# Five-drawer clothes chest

**Who it is for**
- Households that keep folded clothes in the bedroom, many with small children.
- They want a calm white front and a chest that cannot fall on a child.

**What it is**
- A freestanding chest with five equal drawers in one column.

**Storage and use**
- Each drawer holds at least 30 litres and 15 kg of clothes, and opens at least 250 mm.
- All five drawers may stand open at once while laundry is sorted.
- Drawers close softly by themselves at the end of their travel, for 40,000 openings.
- The top carries 25 kg, spread out, without any drawer front rubbing.

**Appearance**
- Nothing projects from the front. Fingers can open a drawer anywhere across its width.
- No flat ledges that gather dust.
- The case's edge, seen from the front, is at most 15 mm wide.
- Gaps round the drawer fronts are even and at most 3 mm.

**Size and delivery**
- At most 1,050 mm wide, 550 mm deep and 1,250 mm high.
- Delivered assembled. Where there are stairs, no single load for two people exceeds 50 kg.
- Stands level on floors that are up to 8 mm out.

**Safety**
- Stays upright without wall anchoring, to ASTM F2057-23, with all drawers open:
  - 27.2 kg on the front of one drawer, rear feet raised 11 mm;
  - clothes at 136 kg/m³ in every drawer, rear feet raised 11 mm;
  - a level pull of 44 N at the top drawer.
- Also has a wall restraint that reaches studs at 406 mm centres.

**Making**
- 1,500 a year, for heated rooms.
- Our trade is furniture in panel and solid wood. The volume does not pay for moulds or press dies.

## Design

## A child on an open drawer sets the proportions

The hardest case is 27.2 kg, or 267 N, on the front of an open drawer while the other four are open too. Wall straps alone do not answer it, because the chest must stand unanchored. An interlock that allows one open drawer would help, but the brief wants all five open at once. So the chest must balance by its own weight.

The travel matters twice: it moves the child forward, and it moves five drawers forward. I choose 300 mm. The front feet's rims, 26.5 mm behind the case's front, are the tipping line, so the child's moment on a level floor is 267 N × 0.3265 m = 87 N·m.

- Case with its slides: 45 kg × 9.81 × 0.261 m = 115 N·m holding it back.
- Five open drawers: 38 kg × 9.81 × 0.168 m = 63 N·m tipping it.

That leaves 52 N·m, which is too little. The missing weight belongs as far back as possible. Steel plates of 7.1 kg stand behind the drawers, against the back. Three of them add 21.2 kg × 9.81 × 0.4325 m = 90 N·m and make 142 N·m, enough for the child alone. But if all five open drawers also hold 15 kg each, the clothes add 75 kg × 9.81 × 0.0865 m = 64 N·m, and 87 + 64 = 151 N·m would tip the chest even on a level floor. So there are six plates, in two rows of three: 142 + 90 = 232 N·m.

Raising the rear feet 11 mm over a 383 mm foot spacing tilts the chest about 1.6°. I estimate 216 N·m holding against 95 N·m tipping, or 171 N·m with 15 kg in every drawer.

Slides that open 400 mm fail with full drawers even on a level floor: about 195 N·m against 267 × 0.4265 + 75 × 9.81 × 0.1865 = 251 N·m. Using all 550 mm of depth would help, but it takes floor space and brings the case close to the 50 kg lift. The shorter travel still meets the 250 mm asked.

The same ballast in MDF would add about 60 mm to the back and bring the case to some 87 kg. Steel plates unscrew and travel separately.

## Depth, width and height

The depth adds up from the front: 40 mm to the slides, 400 mm of slide, 13 mm of room, a 12 mm plate and an 18 mm back make 483 mm. A width of 914 mm lets two wall straps sit 812 mm apart, exactly two stud spaces. Five fronts at a 207.5 mm pitch give a height of 1,092 mm on the feet. A taller chest would raise the 44 N pull and the child.

## Fingers behind a flat front

A bevelled top edge needs a finger-wide gap above it, and the gap may be only 3 mm. Push-to-open latches work against slides that pull the drawer shut. Instead, each front panel sits 20 mm back, with a full-width lip along its top, flush with the case. Behind the lip's 5 mm hook is a cove 15 mm deep, front to back, and 12 mm high.

The lip is beech with its grain lengthwise. A 50 N pull at the hook's tip over an 80 mm hand bends it at 50 × 12 / (80 × 5² / 6) = 1.8 MPa across the grain, which is low. A second beech moulding closes the bottom of the recess. It rises from 12 mm at its nose to 28 mm, a slope of 39°, so it is no dust shelf.

## A thin edge on a board that holds screws

Slide screws go 14.8 mm into the case, so a 12 mm board is too thin. The case is 18 mm MDF, rebated to 12 mm over its front 40 mm. The drawer fronts overlap the step by 3.5 mm and hide it. Mitred corners carry the thin edge round without a butt joint in view.

## Keeping the gaps open

The gap round each front is 2.5 mm. With 25 kg spread over it, an 18 mm top sags about 3.3 mm over its 878 mm span (MDF at 3 GPa, ends free to turn) and would rub. A 100 × 18 mm rail glued flat beneath it brings this to about 1 mm. At the permitted 1,050 mm width, even the railed top would sag about 1.5 mm.

The bottom gets the same rail. Its feet stand 41 mm inside the sides' centres, so the sides' load tries to bow it upward. Two stretchers, housed 5 mm into the sides above and below the middle drawer, keep the slides parallel.

## Drawers and slides

Soft-close ball-bearing slides are bought, with three rails, stops at 300 mm and a rating of 35 kg a pair. I lower that by a quarter for so wide a drawer, to 26 kg. A drawer with its clothes weighs 7.6 + 15 = 22.6 kg. Each rail still overlaps the next by nearly 250 mm when open.

The boxes are plywood, 851.8 × 404 × 140 mm, with 15 mm sides and 12 mm ends. The ends' tongues bottom on a routed 9 mm web in each side, so variation in sheet thickness does not change the box's width. The 6 mm plywood bottom bends about 1.2 mm across its 380 mm span under 15 kg, taking 6 GPa. MDF at half that stiffness would bend twice as far.

Each front is held by four screws through 7 mm holes, so it can shift 1.5 mm any way until its gaps are even.

## Feet and wall straps

Four bought M10 feet turn in tee nuts whose 38 mm flanges bear under the bottom. From the delivered height each foot goes in by 10 mm, until its hexagon meets the flange, and out by 5 mm. Two bought straps with buckles are screwed to the back; the wall screws and plugs travel in the top drawer.

## Making 1,500 a year

- **Case boards and fronts:** sawn and routed MDF, sprayed before gluing with the glue faces masked; only the back stays bare. It is to be screen-printed with a warning where each plate will cover it; the model doesn't show the print yet. Rebates and grooves run right through.
- **Lip and ledge:** lengths from a moulder, so each keeps one section.
- **Boxes:** sawn and routed plywood, to be varnished; the model shows it bare. One side serves both hands.
- **Plates:** laser-cut from 12 mm stock, with the small holes drilled.

No piece that we make needs a mould or die.

## Order of assembly

1. Dowel and glue the rails to the top and bottom, then close the mitres.
2. Slide the stretchers in from the front.
3. Screw on the tee nuts, the slides, the back and the straps, then fit the feet.
4. Stand three plates on the bottom and screw them to the back from the front. Pass the other three in over the upper stretcher, lower them onto the first row and screw them on too.
5. Glue the lip and ledge to each front panel. Glue each box round its bottom, add its rails and front, and load the drawers from the lowest up.
6. Set the fronts to even gaps.

## Check against the brief

- **Volume:** met; 822 × 380 × 124 mm is 38.7 litres.
- **15 kg a drawer:** met on the slides' lowered rating.
- **Opening:** met, 300 mm, and all five can be open.
- **Soft closing, 40,000 openings:** to be tested in this wide drawer.
- **25 kg on top:** met at first, about 1 mm of sag in a 2.5 mm gap. Under a lasting load, MDF's creep factor of 2.25 makes that 1 × 3.25 = 3.3 mm, which would rub. The top's rail must be thicker, unless support from the back and corners, left out here, is shown to be enough; creep to be tested.
- **Flat front, finger access, no dust ledge:** met.
- **Edge and gaps:** met, 12 mm and 2.5 mm.
- **Size:** met; 914 mm wide, 488 mm deep over the strap screws, and 1,097 mm high with the feet fully out.
- **Delivered assembled, at most 50 kg on stairs:** met, 45 kg, with drawers and plates out.
- **Uneven floor:** met, 15 mm of adjustment.
- **Stability:** met by calculation for each load case, and, if the feet tip about their rims, for the child with 15 kg in every drawer; to be tested. The 44 N pull gives 47 N·m against 232. Clothes at 136 kg/m³ are only 5.3 kg a drawer, a milder case than the child.
- **Slides under a child on a full drawer:** missed; 49.8 kg against their lowered 26 kg.
- **Wall restraint:** met, straps 812 mm apart.
- **No moulds or dies:** met.
- **Heated rooms:** met; MDF, plywood and beech all suit dry indoor use.

The trade-offs are real. The chest weighs about 126 kg, and 83.5 kg even without its plates. If the feet tip about their centres instead of their rims, I estimate 187 N·m against 102 with the rear feet raised. With 15 kg in every drawer as well, that becomes 187 against 195, and a child on the lip would tip an unanchored chest. The wall straps matter but don't settle this: thicker plates, or front feet further forward, must make the chest balance about the feet's centres too. The plates must go back in after every move. Where one is missing, the back is to read "Plate missing: chest can tip", which shows before the drawers go back in. The rear 130 mm of each drawer stays under the case. A child on the lip loads the slides with 34.8 kg, above their lowered rating, so they must be replaced. It could also make a front slip in its oversize holes; this needs testing, and if it slips, extra screws in close-fitting holes once the gaps are set.

Besides the top's creep and the balance about the feet's centres, one need still holds up release: slides whose maker allows a child on a full, open drawer, 34.8 + 15 = 49.8 kg. The pair has to be found, and the boxes' width and the slide screws worked out to suit it; a thicker pair would narrow the boxes. The model that follows doesn't have such slides yet.

design.py (build123d, millimetres) builds the pieces and their assembly, and ends with product, the parts list, where each made piece names the folder of its shop programs. Its other words: bodies: what moves as one, the first standing still; joins: how the copies of a body hold; joints: a tree, each at 0 in the pose drawn; stops: copies that meet at the end of a range; order: each copy with the way it comes from, and how far; show: about six seconds of the product at work; carries: the load of its use; yearly: how many are made in a year; spec: the ratings, loads, sizes and flows of such a product.

FILE: design.py
"""Five-drawer dresser: a mitred MDF case, recessed fronts with pull lips, ball-bearing slides and levelling feet."""
from build123d import *


# Case
WIDTH, DEPTH, HEIGHT = 914, 483, 1064
FLOOR_GAP = 28
RIM = 12
OUTER_R, EDGE_R = 1.5, 1  # eased edges: round the case, and round the drawers
SEAM = 0.6  # each half of the vee at a mitre
BOARD = 18
INNER_W = WIDTH - 2 * BOARD
FIT = 0.2  # room for glue in a housing
BACK_T, BACK_REBATE, BACK_PLAY = BOARD, 12, 0.5  # the thick back is ballast too, and takes the plates' and straps' screws
BACK_Y = DEPTH - BACK_T
BACK_W, BACK_H = (size - 2 * (BOARD - BACK_REBATE + BACK_PLAY) for size in (WIDTH, HEIGHT))
RAIL_L, RAIL_W = INNER_W - 1, 100  # short of the sides, so that the mitres close
FRONT_RAIL_Y = 110  # rails under the top and on the bottom keep the gaps round the fronts open under load
STRETCHER_W, HOUSING_D = 50, 5  # two stretchers, housed in the sides behind the fronts, keep the slides parallel
STRETCHER_L = INNER_W + 2 * HOUSING_D

# Drawer fronts
DRAWERS = 5
GAP = 2.5
FRONT_W = WIDTH - 2 * (RIM + GAP)
PITCH = (HEIGHT - 2 * RIM - GAP) / DRAWERS
FRONT_H = PITCH - GAP
RECESS = 20
LIP_H = 30
LEDGE_H, LEDGE_NOSE = 28, 12
HOOK_T, COVE_H, COVE_R = 5, 12, 6  # finger room behind the lip
TONGUE_T, TONGUE_L, TONGUE_IN = 6, 8, 6
SLOT_W, SLOT_D = TONGUE_T + FIT, TONGUE_L + FIT  # the tongues' grooves
SETBACK = 2  # from a shut front to the step in the case
BOX_Y = RECESS + BOARD
STEP_Y = BOX_Y + SETBACK

# Side-mounted ball-bearing slide 45 x 400, 12.7 thick, three-quarter extension, its cabinet holes on the 32 mm system
SLIDE_H, SLIDE_L, SLIDE_DEEP = 45, 400, 12.7
TRAVEL = 300
SLIDE_PLAY = 0.4  # 0.25 once coated, of the 0.5 a side that a slide takes up; drawn as pads under its box screws
SLIDE_T, SLIDE_BALL, SLIDE_HOLE = 1.2, 3.5, 4.5
SLIDE_MH, SLIDE_DH = 37.4, 29.8  # heights of the middle and drawer rails
SLIDE_CX, SLIDE_DX = [37, 197, 357], [35, 200, 365]  # screws in the case and in the box, from the front end
STAGE = TRAVEL / 2  # the travel of each rail in the next
TAB_X, TAB_Y, TAB_W, CATCH_L = -10, 9, 6, 40  # stop tabs and the release catch
OUTER_TRACK = (SLIDE_H + SLIDE_MH - 2 * SLIDE_T) / 4
INNER_TRACK = (SLIDE_MH + SLIDE_DH - 2 * SLIDE_T) / 4

# Drawer boxes
END_T, SIDE_T, BOX_H = 12, 15, 140
BOX_W, BOX_L = INNER_W - 2 * (SLIDE_DEEP + SLIDE_PLAY), SLIDE_L + 2 * SETBACK
GROOVE_W, GROOVE_D = 6.5, 6  # for the bottom; the corners' dados are as deep
WEB = SIDE_T - GROOVE_D  # the ends' tongues bottom on this routed web, so the sheet's thickness doesn't alter the box's width
END_L = BOX_W - 2 * WEB
SHOULDER = END_L / 2 - GROOVE_D - FIT
BASE_T, BASE_UP, BASE_IN = 6, 10, 5.5  # the bottom: thickness, height in the box, depth in its grooves
BASE_W, BASE_L = BOX_W - 2 * (SIDE_T - BASE_IN), BOX_L - 2 * (END_T - BASE_IN)

# Feet
FOOT_IN = 50
FOOT_D, FOOT_RIM, FOOT_TOP_D, FOOT_CONE_H, FOOT_R = 50, 5, 28, 12, 1.5
FOOT_H, FOOT_AF, STUD_D, STUD_L, STUD_PITCH, STUD_ROOT = 16, 13, 10, 25, 1.5, 3  # hexagon and M10 stud
NUT_H, NUT_FLANGE, NUT_T, NUT_BARREL, NUT_DRILL = 13, 38, 2, 12, 12.5  # screw-on tee nut M10 x 13
NUT_HOLE, NUT_SINK, NUT_PCD = 4.5, 7.6, 26

# Ballast to ASTM F2057: unanchored, all five drawers out and the rear feet raised 11, it bears a child's 27.2 kg on a lip,
# even with 15 kg in every drawer
WEIGHTS, WEIGHT_PITCH = 3, 285  # steel plates in each of two rows, one standing on the other, screwed to the back from inside
WEIGHT_LIFTS = [36, 360]  # how much higher each row goes in: over the bottom's rail, and over the upper stretcher
WEIGHT_W, WEIGHT_H, WEIGHT_T, WEIGHT_R, WEIGHT_HOLE = 260, 300, 12, 10, 6
GRIP_L, GRIP_W, GRIP_UP = 100, 30, 260  # hand hole

# Wall restraint
STRAP_L, STRAP_W, STRAP_T = 300, 20, 1.5
STRAP_DOWN = 43  # its screw, under the case's top face
STUDS = 406  # wall studs on 16 in centres
EYELET_D, EYELET_TUBE, EYELET_HOLE, EYELET_T = 12, 6, 5.2, 1
EYELET_H = STRAP_T + 2 * EYELET_T
BUCKLE_L, BUCKLE_W, BUCKLE_T, BUCKLE_SLOT = 30, 26, 4.5, 6
BAG_L, BAG_W, BAG_T = 90, 60, 10  # the wall's screws and plugs, packed in the top drawer

# Dowels and screws
DOWEL_D, DOWEL_L, DOWEL_BORE = 6, 25, 13
MITRE_DOWEL_IN = 14  # from the outer face
SCREW_D, SCREW_PITCH, HEAD_H, PILOT = 4, 1.8, 1.8, 2.8
LOW_HEAD_D, WASHER_HEAD_D = 8, 13
CASE_SCREW_L, BOX_SCREW_L, NUT_SCREW_L, FRONT_SCREW_L, WEIGHT_SCREW_L, STRAP_SCREW_L = 16, 13, 16, 25, 25, 16
NUT_SCREW_UP = NUT_T + SCREW_D - NUT_SINK / 2  # where its head seats in the nut's countersink
BACK_SCREW_D, BACK_SCREW_L, BACK_PILOT, BACK_HOLE = 3, 35, 2, 3.2
BACK_SCREW_IN = BOARD - BACK_REBATE / 2  # from the outer face
ADJUST_HOLE = 7  # lets a front be shifted until its gaps are even
TIP_ROOM = 0.5  # under a screw in a blind hole


def row(count, pitch, middle=0):
    return [middle + (k - (count - 1) / 2) * pitch for k in range(count)]


# Hole patterns, each in the coordinates of its piece
LEVELS = row(DRAWERS, PITCH)
SIDE_SCREWS, TOP_SCREWS = row(7, 150), row(5, 180)
SLIDE_PILOTS = [(level, STEP_Y + back) for level in LEVELS for back in SLIDE_CX]
HOUSINGS = row(2, PITCH)
RAIL_DOWELS = row(4, 256)
FRONT_DOWELS = [(x, FRONT_RAIL_Y) for x in RAIL_DOWELS]
FEET = [(x, y) for x in row(2, WIDTH - 2 * FOOT_IN) for y in (FOOT_IN, DEPTH - FOOT_IN)]
NUT_SCREWS = [(x + at.position.X, y + at.position.Y) for x, y in FEET for at in PolarLocations(NUT_PCD / 2, 3, 90)]
WEIGHT_FEET = [(x, BOARD - HEIGHT / 2 + up) for up in (0, WEIGHT_H) for x in row(WEIGHTS, WEIGHT_PITCH)]
WEIGHT_HOLES = [(x, y) for x in row(2, 192) for y in row(2, 160, WEIGHT_H / 2)]
WEIGHT_SCREWS = [(x + u, y + v) for x, y in WEIGHT_FEET for u, v in WEIGHT_HOLES]
STRAPS = [(x, HEIGHT / 2 - STRAP_DOWN) for x in row(2, 2 * STUDS)]
EYELETS = [0, 2 * STRAP_W - STRAP_L]
BACK_HOLES = ([(x, y) for x in row(2, WIDTH - 2 * BACK_SCREW_IN) for y in SIDE_SCREWS]
              + [(x, y) for y in row(2, HEIGHT - 2 * BACK_SCREW_IN) for x in TOP_SCREWS])
FRONT_SCREWS = [(x, y) for x in row(2, 640) for y in row(2, 64)]
DADOS = row(2, BOX_L - 2 * (END_T - TONGUE_T) - SLOT_W)
BOX_PILOTS = [(SETBACK + back - BOX_L / 2, 0) for back in SLIDE_DX]
FRONT_RAIL_BORES = [Location((x, 0, 0), (180, 0, 0)) for x in RAIL_DOWELS]
FRONT_GROOVES = row(2, FRONT_H - 2 * TONGUE_IN - TONGUE_T)
BOX_GROOVE = BASE_UP + GROOVE_W / 2 - BOX_H / 2

# Depths of blind holes
SLIDE_PILOT_DEPTH = CASE_SCREW_L - SLIDE_T + TIP_ROOM
BOX_PILOT_DEPTH = BOX_SCREW_L - SLIDE_T + TIP_ROOM
NUT_PILOT_DEPTH = NUT_SCREW_L - NUT_T + TIP_ROOM
FRONT_PILOT_DEPTH = FRONT_SCREW_L - END_T + TIP_ROOM
BACK_PILOT_DEPTH = BACK_SCREW_L - BACK_T + TIP_ROOM

ON_FACE = (Align.CENTER, Align.CENTER, Align.MIN)
UNDER_FACE = (Align.CENTER, Align.CENTER, Align.MAX)
FROM_FRONT = (Align.CENTER, Align.MIN, Align.MIN)
UNDERSIDE = Plane.XY.rotated((180, 0, 0))


def mitre_bores(length):
    return [Location((s * (length / 2 - MITRE_DOWEL_IN), y, MITRE_DOWEL_IN), (0, s * 45, 0))
            for s in (-1, 1) for y in row(4, 128, (STEP_Y + BACK_Y) / 2)]


def back_pilots(screws):
    return [Location((x, BACK_Y, BACK_SCREW_IN), (-90, 0, 0)) for x in screws]


def case_panel(length, screws):
    """A mitred board, its outer face on z = 0 and its front edge on y = 0."""
    with BuildPart() as panel:
        Box(length, DEPTH, BOARD, align=FROM_FRONT)
        fillet(panel.edges().group_by(Axis.Z)[0], OUTER_R)
        with Locations((0, 0, RIM)):  # the front rebate leaves the thin rim
            Box(length, STEP_Y, BOARD, align=FROM_FRONT, mode=Mode.SUBTRACT)
        fillet(panel.edges().filter_by(Axis.X).group_by(Axis.Y)[0].sort_by(Axis.Z)[-1], EDGE_R)
        with Locations((0, BACK_Y, BOARD - BACK_REBATE)):  # rebate for the back
            Box(length, BACK_T, BOARD, align=FROM_FRONT, mode=Mode.SUBTRACT)
        for s in (-1, 1):
            mitre = Vector(s, 0, 1).normalized()
            split(bisect_by=Plane((s * length / 2, 0, 0), z_dir=mitre), keep=Keep.BOTTOM)
            split(bisect_by=Plane((s * length / 2, SEAM, 0), z_dir=mitre - Vector(0, 1, 0)), keep=Keep.BOTTOM)
        with Locations(*mitre_bores(length)):
            Hole(DOWEL_D / 2, DOWEL_BORE)
        with Locations(*back_pilots(screws)):
            Hole(BACK_PILOT / 2, BACK_PILOT_DEPTH)
    return panel.part


def make_side():
    with BuildPart() as side:
        add(case_panel(HEIGHT, SIDE_SCREWS))
        with Locations(Plane.XY.offset(BOARD)), Locations(*SLIDE_PILOTS):
            Hole(PILOT / 2, SLIDE_PILOT_DEPTH)
        with BuildSketch(Plane.XY.offset(BOARD)), Locations(*[(x, STEP_Y) for x in HOUSINGS]):  # open to the front rebate
            SlotCenterToCenter(2 * STRETCHER_W, BOARD + FIT, rotation=90)
        extrude(amount=-HOUSING_D, mode=Mode.SUBTRACT)
    return side.part


def make_top():
    with BuildPart() as top:
        add(case_panel(WIDTH, TOP_SCREWS))
        with Locations(Plane.XY.offset(BOARD)), Locations(*FRONT_DOWELS):
            Hole(DOWEL_D / 2, DOWEL_BORE)
    return top.part


def make_bottom():
    with BuildPart() as bottom:
        add(case_panel(WIDTH, TOP_SCREWS))
        with Locations(*FEET):
            Hole(NUT_DRILL / 2)
        with Locations(*NUT_SCREWS):
            Cylinder(PILOT / 2, NUT_PILOT_DEPTH, align=ON_FACE, mode=Mode.SUBTRACT)
        with Locations(Plane.XY.offset(BOARD)), Locations(*FRONT_DOWELS):
            Hole(DOWEL_D / 2, DOWEL_BORE)
    return bottom.part


def make_front_rail():
    with BuildPart() as rail:
        Box(RAIL_L, RAIL_W, BOARD, align=ON_FACE)
        with Locations(*FRONT_RAIL_BORES):
            Hole(DOWEL_D / 2, DOWEL_BORE)
    return rail.part


def make_stretcher():
    with BuildPart() as stretcher:
        Box(STRETCHER_L, STRETCHER_W, BOARD, align=FROM_FRONT)
    return stretcher.part


def make_back():
    with BuildPart() as back:
        Box(BACK_W, BACK_H, BACK_T, align=ON_FACE)
        with Locations(Plane.XY.offset(BACK_T)), Locations(*BACK_HOLES):
            CounterSinkHole(BACK_HOLE / 2, BACK_SCREW_D, counter_sink_angle=90)
        with Locations(*WEIGHT_SCREWS, *STRAPS):
            Hole(PILOT / 2)
    return back.part


def make_counterweight():
    with BuildPart() as weight:
        with BuildSketch():
            RectangleRounded(WEIGHT_W, WEIGHT_H, WEIGHT_R, align=(Align.CENTER, Align.MIN))
            with Locations((0, GRIP_UP)):
                SlotOverall(GRIP_L, GRIP_W, mode=Mode.SUBTRACT)
        extrude(amount=WEIGHT_T)
        with Locations(*WEIGHT_HOLES):
            Hole(WEIGHT_HOLE / 2)
    return weight.part


def make_front_panel():
    with BuildPart() as panel:
        Box(FRONT_W, FRONT_H, BOARD, align=ON_FACE)
        fillet(panel.edges().group_by(Axis.Z)[0], EDGE_R)
        with Locations(*[(0, y, BOARD) for y in FRONT_GROOVES]):
            Box(FRONT_W, SLOT_W, SLOT_D, align=UNDER_FACE, mode=Mode.SUBTRACT)
        with Locations(UNDERSIDE), Locations(*FRONT_SCREWS):
            Hole(PILOT / 2, FRONT_PILOT_DEPTH)
    return panel.part


def moulding(outline, tongue_z):
    """A strip along x, from its corners (y, z, radius), with a tongue at its back."""
    with BuildPart() as strip:
        with BuildSketch(Plane.YZ) as section:
            Polygon(*[corner[:2] for corner in outline], align=None)
            for y, z, radius in outline:
                if radius:
                    fillet(section.vertices().sort_by_distance((y, z, 0))[0], radius)
            with Locations((RECESS, tongue_z)):
                Rectangle(TONGUE_L, TONGUE_T, align=(Align.MIN, Align.CENTER))
        extrude(amount=FRONT_W / 2, both=True)
    return strip.part


def make_pull_lip():
    return moulding([(0, 0, EDGE_R), (0, -LIP_H, EDGE_R), (HOOK_T, -LIP_H, EDGE_R), (HOOK_T, COVE_H - LIP_H, COVE_R),
                     (RECESS, COVE_H - LIP_H, 0), (RECESS, 0, 0)], -TONGUE_IN - TONGUE_T / 2)


def make_ledge():
    return moulding([(0, 0, EDGE_R), (RECESS, 0, 0), (RECESS, LEDGE_H, 0), (0, LEDGE_NOSE, EDGE_R)], TONGUE_IN + TONGUE_T / 2)


def box_wall(length, thickness):
    """A grooved board, its outer face on z = 0 and its top edge toward +y."""
    with BuildPart() as wall:
        Box(length, BOX_H, thickness, align=ON_FACE)
        with Locations((0, BOX_GROOVE, thickness)):
            Box(length, GROOVE_W, GROOVE_D, align=UNDER_FACE, mode=Mode.SUBTRACT)
        fillet(wall.edges().filter_by(Axis.X).group_by(Axis.Y)[-1], EDGE_R)
    return wall.part


def make_box_side():
    with BuildPart() as side:
        add(box_wall(BOX_L, SIDE_T))
        with Locations(*[(x, 0, WEB) for x in DADOS]):
            Box(SLOT_W, BOX_H, GROOVE_D, align=ON_FACE, mode=Mode.SUBTRACT)
        with Locations(UNDERSIDE), Locations(*BOX_PILOTS):
            Hole(PILOT / 2, BOX_PILOT_DEPTH)
    return side.part


def make_box_back():
    with BuildPart() as back:
        add(box_wall(END_L, END_T))
        with GridLocations(END_L, 0, 2, 1):  # a rebate at each end leaves the tongue
            Box(END_L - 2 * SHOULDER, BOX_H, END_T - TONGUE_T, align=ON_FACE, mode=Mode.SUBTRACT)
    return back.part


def make_box_front():
    with BuildPart() as front:
        add(make_box_back())
        with Locations(*FRONT_SCREWS):
            Hole(ADJUST_HOLE / 2)
    return front.part


def make_box_bottom():
    with BuildPart() as base:
        Box(BASE_W, BASE_L, BASE_T, align=ON_FACE)
    return base.part


# Bought parts
def slide_channel(height, web, lip, turned, back, front):
    low = min(web, lip)
    with BuildPart() as rail:
        with BuildSketch(Plane.YZ.offset(back)):
            with Locations((0, low)):
                Rectangle(height, abs(lip - web), align=(Align.CENTER, Align.MIN))
            with Locations((0, low + (SLIDE_T if web < lip else -SLIDE_T))):
                Rectangle(height - 2 * SLIDE_T - 2 * turned, abs(lip - web), align=(Align.CENTER, Align.MIN), mode=Mode.SUBTRACT)
            with Locations((0, (web + lip) / 2)):  # the edges turn in over the balls
                Rectangle(height - 2 * SLIDE_T, abs(lip - web) - 2 * SLIDE_T, mode=Mode.SUBTRACT)
        extrude(amount=front - back)
        fillet(rail.edges().filter_by(Axis.X).group_by(Axis.Z)[0 if web < lip else -1], SLIDE_T)
    return rail.part


def ball_rows(track, back):
    return [Location((-back * SLIDE_L, s * track, 7.6), (0, 90, 0)) for s in (-1, 1)]


def make_cabinet_rail():
    with BuildPart() as rail:
        add(slide_channel(SLIDE_H, 0, SLIDE_DEEP - 1.8, 1.5, -SLIDE_L, 0))
        with Locations(*ball_rows(OUTER_TRACK, 0.5)):
            Cylinder(SLIDE_BALL / 2 + 0.05, SLIDE_L + 1, mode=Mode.SUBTRACT)
        with Locations((SLIDE_T / 2 - SLIDE_L, 0, 0)):  # the rear stop sets the front flush with the rim
            Box(SLIDE_T, SLIDE_H / 3, SLIDE_DEEP - 0.5, align=ON_FACE)
        with Locations((TAB_X + SLIDE_T / 2, TAB_Y, 0)):  # stops the middle rail
            Box(SLIDE_T, TAB_W, 3, align=ON_FACE)
        with Locations(*[(-x, 0, SLIDE_T) for x in SLIDE_CX]):
            Hole(SLIDE_HOLE / 2)
    return rail.part


def make_middle_rail():
    with BuildPart() as rail:
        add(slide_channel(SLIDE_MH, 3.4, SLIDE_DEEP - 1.4, 1.5, SLIDE_T - SLIDE_L, -1))
        with Locations(*[(-x, 0, 4) for x in SLIDE_CX]):  # lets the cabinet's screws through
            Hole(5)
        with Locations(*ball_rows(OUTER_TRACK, 0.74), *ball_rows(INNER_TRACK, 0.26)):  # the caged balls, as bars
            Cylinder(SLIDE_BALL / 2, 0.44 * SLIDE_L)
        with Locations((TAB_X - STAGE - SLIDE_T / 2, TAB_Y, 1.6), (TAB_X + SLIDE_T / 2, TAB_Y, 4)):  # its two stop tabs
            Box(SLIDE_T, TAB_W, 2.6, align=ON_FACE)
    return rail.part


def make_drawer_rail():
    with BuildPart() as rail:
        add(slide_channel(SLIDE_DH, SLIDE_DEEP, 5.2, 0, SLIDE_T - SLIDE_L, 0))
        with Locations(*ball_rows(INNER_TRACK, 0.5)):
            Cylinder(SLIDE_BALL / 2 + 0.05, SLIDE_L + 1, mode=Mode.SUBTRACT)
        with BuildSketch(Plane.XZ.offset(-TAB_Y)), Locations((TAB_X - STAGE, 0)):  # the release catch is a sprung lever; drawn rigid
            Polygon((0, 5.2), (0, 6), (-CATCH_L, SLIDE_DEEP - 0.4), (-CATCH_L, SLIDE_DEEP - SLIDE_T), align=None)
        extrude(amount=TAB_W / 2, both=True)
        with Locations(*[(-x, 0, SLIDE_DEEP) for x in SLIDE_DX]):
            Cylinder(LOW_HEAD_D, SLIDE_PLAY, align=ON_FACE)
            Hole(SLIDE_HOLE / 2)
    return rail.part


def make_foot_base():
    with BuildPart() as base:
        with BuildSketch(Plane.XZ) as half:
            Polygon((0, 0), (FOOT_D / 2, 0), (FOOT_D / 2, FOOT_RIM), (FOOT_TOP_D / 2, FOOT_CONE_H), (0, FOOT_CONE_H), align=None)
            fillet(half.vertices().filter_by(lambda corner: corner.X > 0), FOOT_R)
        revolve(axis=Axis.Z)
        with Locations((0, 0, STUD_ROOT)):
            Cylinder(STUD_D / 2, FOOT_H, align=ON_FACE, mode=Mode.SUBTRACT)
    return base.part


def make_foot_stud():
    with BuildPart() as stud:
        with Locations((0, 0, STUD_ROOT)):
            Cylinder(STUD_D / 2, FOOT_H + STUD_L - STUD_ROOT, align=ON_FACE)
        chamfer(stud.edges().sort_by(Axis.Z)[-1], 0.6 * STUD_PITCH)
        with BuildSketch(Plane.XY.offset(FOOT_CONE_H)):
            RegularPolygon(FOOT_AF / 2, 6, major_radius=False)
        extrude(amount=FOOT_H - FOOT_CONE_H)
    return stud.part


def make_tee_nut():
    with BuildPart() as nut:
        Cylinder(NUT_FLANGE / 2, NUT_T, align=ON_FACE)
        with Locations((0, 0, NUT_T)):
            Cylinder(NUT_BARREL / 2, NUT_H, align=UNDER_FACE)
            with PolarLocations(NUT_PCD / 2, 3):
                CounterSinkHole(NUT_HOLE / 2, NUT_SINK / 2, depth=NUT_T, counter_sink_angle=90)
        Hole(STUD_D / 2)
    return nut.part


def make_dowel():
    with BuildPart() as dowel:
        Cylinder(DOWEL_D / 2, DOWEL_L)  # without its glue flutes
        chamfer(dowel.edges().filter_by(GeomType.CIRCLE), 1)
    return dowel.part


def make_screw(d, length, head_d, sunk=False):
    """A wood screw with a cross recess; its head is countersunk, or low and flat."""
    top = 0 if sunk else HEAD_H
    head = [(d / 2, -d / 2), (head_d / 2, 0)] if sunk else [(d / 2, 0), (head_d / 2, 0), (head_d / 2, top / 2), (head_d / 3, top)]
    with BuildPart() as screw:
        with BuildSketch(Plane.XZ):
            Polygon((0, -length), (0.15, -length), (d / 2, 1.2 * d - length), *head, (0, top), align=None)
        revolve(axis=Axis.Z)
        with Locations((0, 0, top)), PolarLocations(0, 2, angular_range=180):
            Box(0.9 * d, d / 5, d / 3, align=UNDER_FACE, mode=Mode.SUBTRACT)
    return screw.part

def make_wall_strap():
    with BuildPart() as strap:  # two lengths that meet in the buckle; drawn as one
        with Locations((0, STRAP_W - STRAP_L / 2, EYELET_T)):
            Box(STRAP_W, STRAP_L, STRAP_T, align=ON_FACE)
        with Locations(*[(0, y) for y in EYELETS]):
            Hole(EYELET_TUBE / 2)
    return strap.part


def make_strap_eyelet():
    with BuildPart() as eyelet:
        Cylinder(EYELET_TUBE / 2, EYELET_H, align=ON_FACE)
        with Locations((0, 0, 0), (0, 0, EYELET_T + STRAP_T)):
            Cylinder(EYELET_D / 2, EYELET_T, align=ON_FACE)
        Hole(EYELET_HOLE / 2)
    return eyelet.part

def make_strap_buckle():
    with BuildPart() as buckle:
        with BuildSketch():
            RectangleRounded(BUCKLE_W, BUCKLE_L, (BUCKLE_W - STRAP_W) / 2)
            with GridLocations(0, 2 * BUCKLE_SLOT, 1, 2):
                Rectangle(STRAP_W, BUCKLE_SLOT, mode=Mode.SUBTRACT)
        extrude(amount=BUCKLE_T)
        with Locations((0, 0, EYELET_T)):  # the webbing winds round the bars; drawn straight
            Box(STRAP_W, BUCKLE_L, STRAP_T, align=ON_FACE, mode=Mode.SUBTRACT)
    return buckle.part


def make_wall_fixings():
    with BuildPart() as bag:
        Box(BAG_L, BAG_W, BAG_T, align=ON_FACE)
        fillet(bag.edges(), BAG_T / 3)
    return bag.part


# Places
MIDDLE = FLOOR_GAP + HEIGHT / 2
BOTTOM, LEFT, TOP, RIGHT = (Pos(0, 0, MIDDLE) * Rot(0, 90 * k, 0) * Pos(0, 0, -size / 2) for k, size in enumerate([HEIGHT, WIDTH] * 2))
BACK = Pos(0, BACK_Y, MIDDLE) * Rot(90, 180, 0)
FLIP = Rot(180, 0, 0)
FRONTS = [Pos(0, 0, MIDDLE + level) for level in LEVELS]
BOXES = [front * Pos(0, BOX_Y + BOX_L / 2, 0) for front in FRONTS]
BOX_BACK, BOX_LEFT, BOX_FRONT, BOX_RIGHT = (Rot(0, 0, 90 * k) * Pos(0, size / 2, 0) * Rot(90, 0, 0) for k, size in enumerate([BOX_L, BOX_W] * 2))
BOX_SIDES = [box * side for box in BOXES for side in (BOX_LEFT, BOX_RIGHT)]
SLIDES = [front * Plane((s * INNER_W / 2, STEP_Y, 0), x_dir=(0, -1, 0), z_dir=(-s, 0, 0)).location for front in FRONTS for s in (-1, 1)]

if __name__ == "__main__":
    side, front_rail, stretcher, dowel, weight = make_side(), make_front_rail(), make_stretcher(), make_dowel(), make_counterweight()
    strap, eyelet, buckle = make_wall_strap(), make_strap_eyelet(), make_strap_buckle()
    foot_base, foot_stud, tee_nut = make_foot_base(), make_foot_stud(), make_tee_nut()
    panel, lip, ledge = make_front_panel(), make_pull_lip(), make_ledge()
    box_side, box_front, box_back, box_bottom = make_box_side(), make_box_front(), make_box_back(), make_box_bottom()
    cabinet_rail, middle_rail, drawer_rail = make_cabinet_rail(), make_middle_rail(), make_drawer_rail()
    case_screw, box_screw = (make_screw(SCREW_D, length, LOW_HEAD_D) for length in (CASE_SCREW_L, BOX_SCREW_L))
    front_screw, weight_screw, strap_screw = (make_screw(SCREW_D, length, WASHER_HEAD_D) for length in (FRONT_SCREW_L, WEIGHT_SCREW_L, STRAP_SCREW_L))
    nut_screw, back_screw = (make_screw(d, length, 2 * d, sunk=True) for d, length in [(SCREW_D, NUT_SCREW_L), (BACK_SCREW_D, BACK_SCREW_L)])
    assembly = Compound(children=[
        BOTTOM * make_bottom(),  # Bottom-1
        TOP * make_top(),  # Top-1
        *[place * side for place in (LEFT, RIGHT)],  # Side
        *[place * bore * dowel for place in (BOTTOM, TOP) for bore in mitre_bores(WIDTH)],  # Mitre dowel
        *[place * Pos(0, FRONT_RAIL_Y, BOARD) * front_rail for place in (BOTTOM, TOP)],  # Front rail
        *[place * Pos(x, y, BOARD) * dowel for place in (BOTTOM, TOP) for x, y in FRONT_DOWELS],  # Rail dowel
        *[Pos(0, STEP_Y, MIDDLE + level - BOARD / 2) * stretcher for level in HOUSINGS],  # Stretcher
        BACK * make_back(),  # Back-1
        *[BACK * Pos(x, y, BACK_T) * back_screw for x, y in BACK_HOLES],  # Back screw
        *[BACK * Pos(x, y, BACK_T) * strap for x, y in STRAPS],  # Wall strap
        *[BACK * Pos(x, y + down, BACK_T) * eyelet for x, y in STRAPS for down in EYELETS],  # Strap eyelet
        *[BACK * Pos(x, y + EYELETS[1] / 2, BACK_T) * buckle for x, y in STRAPS],  # Strap buckle
        *[BACK * Pos(x, y, BACK_T + EYELET_H) * strap_screw for x, y in STRAPS],  # Strap screw
        *[BACK * Pos(x, y, -WEIGHT_T) * weight for x, y in WEIGHT_FEET],  # Counterweight
        *[BACK * Pos(x, y, -WEIGHT_T) * FLIP * weight_screw for x, y in WEIGHT_SCREWS],  # Weight screw
        *[BOTTOM * Pos(x, y) * FLIP * Rot(0, 0, -90) * tee_nut for x, y in FEET],  # Tee nut
        *[BOTTOM * Pos(x, y, -NUT_SCREW_UP) * FLIP * nut_screw for x, y in NUT_SCREWS],  # Nut screw
        *[Pos(x, y) * foot_stud for x, y in FEET],  # Foot stud
        *[Pos(x, y) * foot_base for x, y in FEET],  # Foot base
        *[slide * cabinet_rail for slide in SLIDES],  # Cabinet rail
        *[slide * middle_rail for slide in SLIDES],  # Middle rail
        *[slide * drawer_rail for slide in SLIDES],  # Drawer rail
        *[slide * Pos(-x, 0, SLIDE_T) * case_screw for slide in SLIDES for x in SLIDE_CX],  # Case screw
        *[slide * Pos(-x, 0, SLIDE_DEEP - SLIDE_T) * FLIP * box_screw for slide in SLIDES for x in SLIDE_DX],  # Box screw
        *[place * box_side for place in BOX_SIDES],  # Box side
        *[box * BOX_FRONT * box_front for box in BOXES],  # Box front
        *[box * BOX_BACK * box_back for box in BOXES],  # Box back
        *[box * Pos(0, 0, BASE_UP - BOX_H / 2) * box_bottom for box in BOXES],  # Box bottom
        *[front * Pos(0, BOX_Y, 0) * Rot(90, 0, 0) * panel for front in FRONTS],  # Front panel
        *[front * Pos(0, 0, FRONT_H / 2) * lip for front in FRONTS],  # Pull lip
        *[front * Pos(0, 0, -FRONT_H / 2) * ledge for front in FRONTS],  # Ledge
        *[box * BOX_FRONT * Pos(x, y, END_T) * front_screw for box in BOXES for x, y in FRONT_SCREWS],  # Front screw
        BOXES[-1] * Pos(0, 0, BASE_UP + BASE_T - BOX_H / 2) * make_wall_fixings(),  # Wall fixings-1
    ])


def lot(name, count, n=1):
    """The names of the nth lot of so many copies."""
    return [f"{name}-{k + 1}" for k in range((n - 1) * count, n * count)]


def put(copies, way, travel=40):
    return {"put": copies, "from": way, "travel": travel}


def glued(copies, *others):
    return [[copy, other, "glue"] for copy in copies for other in others]


def made(folder, material, finish):
    return {"folder": folder, "material": material, "finish": finish}


def wood_screw(head, length):
    thread = {"male": True, "d": SCREW_D, "pitch": -SCREW_PITCH, "from": [0, 0, 0], "to": [0, 0, -length]}
    return {"bought": f"{head} wood screw {SCREW_D} x {length}", "material": "mild steel", "finish": "zinc steel", "threads": [thread]}


def slide_rail(grams):
    # The springs and damper that draw the drawer home and hold it shut are inside the slide
    return {"bought": f"soft-close ball-bearing slide 45 x 400 with release catch, three-quarter extension, opens {TRAVEL}, 35 kg a pair",
            "material": "zinc steel", "finish": "zinc steel", "grams": grams}


def drawer_copies(n):
    counts = {"Front panel": 1, "Pull lip": 1, "Ledge": 1, "Front screw": 4, "Box front": 1, "Box back": 1, "Box bottom": 1,
              "Box side": 2, "Drawer rail": 2, "Box screw": 6}
    return [copy for name, count in counts.items() for copy in lot(name, count, n)]


def drawer_joins(n):
    ends, sides = [f"Box front-{n}", f"Box back-{n}"], lot("Box side", 2, n)
    return [*glued([f"Pull lip-{n}", f"Ledge-{n}"], f"Front panel-{n}"), *glued(sides, *ends), *glued([f"Box bottom-{n}"], *sides, *ends)]


def drawer_steps(n):
    hands = [(2 * n - 1, [-1, 0, 0]), (2 * n, [1, 0, 0])]
    return [
        {"group": f"front {n}", "steps": [{"put": [f"Front panel-{n}"]}, put([f"Pull lip-{n}", f"Ledge-{n}"], [0, -1, 0])]},
        {"group": f"drawer {n}", "steps": [
            {"put": [f"Box bottom-{n}"]}, put([f"Box front-{n}"], [0, -1, 0]), put([f"Box back-{n}"], [0, 1, 0]),
            *[put(lot(name, count, k), way) for k, way in hands for name, count in [("Box side", 1), ("Drawer rail", 1), ("Box screw", 3)]],
            put([f"@front {n}"], [0, -1, 0]), put(lot("Front screw", 4, n), [0, 1, 0]),
            *[put(["Wall fixings-1"], [0, 0, 1], BOX_H)] * (n == DRAWERS)]},
        put([f"@drawer {n}"], [0, -1, 0], DEPTH)]


def slide_steps(k):
    inward = [1 if k % 2 else -1, 0, 0]
    return [put([f"Cabinet rail-{k}", f"Middle rail-{k}"], inward), put(lot("Case screw", 3, k), inward)]


def stages(n):
    return f"drawer {n}", f"runner {2 * n - 1}", f"runner {2 * n}"


def drawer_joints(n):
    """The drawer rolls out in the middle rails, and these in the cabinet rails."""
    drawer, left, right = stages(n)
    return [{"name": moves, "type": "slide", "on": on, "moves": moves, "axis": [0, -1, 0], "range": [0, STAGE],
             "at": list((SLIDES[k] * Pos(0, 0, SLIDE_DEEP / 2)).position), "after": {joint: STAGE for joint in after}}
            for on, moves, k, after in [("case", left, 2 * n - 2, []), ("case", right, 2 * n - 1, [left]), (left, drawer, 2 * n - 2, [left, right])]]


def opened(share, *numbers):
    return {joint: share * STAGE for n in numbers for joint in stages(n)}


NUMBERS = range(1, DRAWERS + 1)
RAILS = [("Front rail-1", "Bottom-1"), ("Front rail-2", "Top-1")]
WHITE = "#f2f2f0 paint"
DOWEL = {"bought": "wood dowel 6 x 25, beech, fluted", "material": "beech", "finish": "beech", "grams": 0.47}
STRAP = "anti-tip wall strap 20 x 300, nylon webbing with brass eyelets and a quick-release ladder buckle"
FOOT = "levelling foot, conical fixed base M10 x 25, base 50, 150 kg"
# A foot screws in by 10, until its hexagon meets the nut. It also screws out by 5, which lifts the case; that part is left off
FOOT_TURN = 360 * (FLOOR_GAP - NUT_T - FOOT_H) / STUD_PITCH

product = {
    "name": "Five-drawer dresser",
    "yearly": 1500,
    "pieces": {  # Each piece is sprayed before gluing, with its glue faces masked; the mitres keep their fine seam
        "Bottom": made("bottom", "MDF", WHITE),
        "Top": made("top", "MDF", WHITE),
        "Side": made("side", "MDF", WHITE),
        "Front rail": made("front_rail", "MDF", WHITE),
        "Stretcher": made("stretcher", "MDF", WHITE),
        "Back": made("back", "MDF", "MDF"),
        "Counterweight": made("counterweight", "mild steel S235", "dark grey paint"),
        "Front panel": made("front_panel", "MDF", WHITE),
        "Pull lip": made("pull_lip", "beech", WHITE),
        "Ledge": made("ledge", "beech", WHITE),
        "Box side": made("box_side", "plywood", "plywood"),
        "Box front": made("box_front", "plywood", "plywood"),
        "Box back": made("box_back", "plywood", "plywood"),
        "Box bottom": made("box_bottom", "plywood", "plywood"),
        "Cabinet rail": slide_rail(231), "Middle rail": slide_rail(219), "Drawer rail": slide_rail(175),
        "Mitre dowel": DOWEL, "Rail dowel": DOWEL,
        "Case screw": wood_screw("low flat-head", CASE_SCREW_L), "Box screw": wood_screw("low flat-head", BOX_SCREW_L),
        "Front screw": wood_screw("washer-head", FRONT_SCREW_L), "Strap screw": wood_screw("washer-head", STRAP_SCREW_L),
        "Back screw": {"bought": f"WOOD {BACK_SCREW_D}x{BACK_SCREW_L}"},
        "Nut screw": {"bought": f"WOOD {SCREW_D}x{NUT_SCREW_L}"},
        "Weight screw": wood_screw("washer-head", WEIGHT_SCREW_L),
        # The straps hang as delivered; on site their free halves are screwed to the wall, buckled on and drawn tight
        "Wall strap": {"bought": STRAP, "material": "fabric", "finish": "white fabric", "grams": 8},  # woven nylon
        "Strap eyelet": {"bought": STRAP, "material": "brass", "finish": "brass", "grams": 1},
        "Strap buckle": {"bought": STRAP, "material": "zinc steel", "finish": "zinc steel", "grams": 12},
        "Wall fixings": {"bought": "bag of wall fixings: 2 washer-head wood screws 5 x 50, 2 nylon wall plugs 8 x 40", "material": "LDPE", "finish": "white plastic", "grams": 18},
        "Tee nut": {"bought": "screw-on tee nut M10 x 13, flange 38, steel", "material": "mild steel", "finish": "zinc steel", "grams": 19.4,
                    "threads": [{"male": False, "d": STUD_D, "pitch": STUD_PITCH, "from": [0, 0, NUT_T - NUT_H], "to": [0, 0, NUT_T]}]},
        "Foot stud": {"bought": FOOT, "material": "zinc steel", "finish": "zinc steel", "grams": 25,
                      "threads": [{"male": True, "d": STUD_D, "pitch": STUD_PITCH, "from": [0, 0, FOOT_H], "to": [0, 0, FOOT_H + STUD_L]}]},
        "Foot base": {"bought": FOOT, "material": "pa6", "finish": "black plastic", "grams": 19},
    },
    "bodies": {"case": ["Bottom-1"],
               **{f"runner {k + 1}": [copy] for k, copy in enumerate(lot("Middle rail", len(SLIDES)))},
               **{f"drawer {n}": drawer_copies(n) + ["Wall fixings-1"] * (n == DRAWERS) for n in NUMBERS},
               **{f"foot {n}": [f"Foot stud-{n}", f"Foot base-{n}"] for n in range(1, 5)}},
    "joins": [*glued(lot("Side", 2), "Bottom-1", "Top-1", *lot("Stretcher", 2)), ["Wall fixings-1", f"Box bottom-{DRAWERS}", "rests"],
              *[join for n, (rail, panel) in enumerate(RAILS, 1) for join in glued([rail], panel) + glued(lot("Rail dowel", 4, n), rail, panel)],
              *glued(lot("Mitre dowel", 4, 1), "Bottom-1", "Side-1"), *glued(lot("Mitre dowel", 4, 2), "Bottom-1", "Side-2"),
              *glued(lot("Mitre dowel", 4, 3), "Top-1", "Side-2"), *glued(lot("Mitre dowel", 4, 4), "Top-1", "Side-1"),
              *[join for n in NUMBERS for join in drawer_joins(n)]],
    "joints": [*[joint for n in NUMBERS for joint in drawer_joints(n)],
               *[{"name": f"foot {n}", "type": "screw", "on": "case", "moves": f"foot {n}", "at": [x, y, FLOOR_GAP], "axis": [0, 0, 1],
                  "pitch": STUD_PITCH, "range": [0, FOOT_TURN]} for n, (x, y) in enumerate(FEET, 1)]],
    "stops": [*[{"joint": f"foot {n}", "at": FOOT_TURN, "between": [f"Foot stud-{n}", f"Tee nut-{n}"]} for n in range(1, 5)],
              *[{"joint": f"runner {k}", "at": STAGE, "between": [f"Middle rail-{k}", f"Cabinet rail-{k}"]} for k in range(1, len(SLIDES) + 1)],
              *[{"joint": f"drawer {n}", "at": STAGE, "between": [f"Drawer rail-{2 * n - 1}", f"Middle rail-{2 * n - 1}"]} for n in NUMBERS]],
    "order": [
        {"put": ["Bottom-1"]}, put(lot("Rail dowel", 4, 1), [0, 0, 1]), put(["Front rail-1"], [0, 0, 1]),
        put(lot("Mitre dowel", 4, 1), [-1, 0, 1]), put(lot("Mitre dowel", 4, 2), [1, 0, 1]), put(["Side-2"], [1, 0, 1]),
        {"group": "upper half", "steps": [
            {"put": ["Top-1"]}, put(lot("Rail dowel", 4, 2), [0, 0, -1]), put(["Front rail-2"], [0, 0, -1]),
            put(lot("Mitre dowel", 4, 3), [1, 0, -1]), put(lot("Mitre dowel", 4, 4), [-1, 0, -1]), put(["Side-1"], [-1, 0, -1])]},
        put(["@upper half"], [-1, 0, 1], 100), put(lot("Stretcher", 2), [0, -1, 0], 100),
        put(lot("Tee nut", 4), [0, 0, -1]), put(lot("Nut screw", len(NUT_SCREWS)), [0, 0, -1]),
        *[step for k in range(1, len(SLIDES) + 1) for step in slide_steps(k)],
        put(["Back-1"], [0, 1, 0]), put(lot("Back screw", len(BACK_HOLES)), [0, 1, 0]),
        *[put([f"Wall strap-{n}", f"Strap buckle-{n}", *lot("Strap eyelet", 2, n)], [0, 1, 0]) for n in (1, 2)], put(lot("Strap screw", 2), [0, 1, 0]),
        *[put([f"Foot stud-{n}", f"Foot base-{n}"], [0, 0, -1]) for n in range(1, 5)],
        *[step for n, lift in enumerate(WEIGHT_LIFTS, 1) for step in [
            {"put": lot("Counterweight", WEIGHTS, n), "path": [[0, 0, lift], [0, -DEPTH, 0]]},
            put(lot("Weight screw", WEIGHTS * len(WEIGHT_HOLES), n), [0, -1, 0])]],
        *[step for n in NUMBERS for step in drawer_steps(n)]],  # each front is then loosened, set to even gaps and tightened again
    "show": [{"move": opened(1, 4), "seconds": 1.5}, {"move": opened(0, 4), "seconds": 1.2},
             {"move": {**opened(0.9, 1), **opened(0.6, 2), **opened(0.3, 3)}, "seconds": 1.8}, {"move": opened(0, 1, 2, 3), "seconds": 1.5}],
    "carries": [*[{"on": [bottom], "newtons": 180} for bottom in lot("Box bottom", DRAWERS)], {"on": ["Top-1"], "newtons": 300}],
    "spec": {"size": [WIDTH, DEPTH, FLOOR_GAP + HEIGHT], "loads": [{"on": f"Pull lip-{DRAWERS}", "newtons": 267, "way": [0, 0, -1]}]},
}
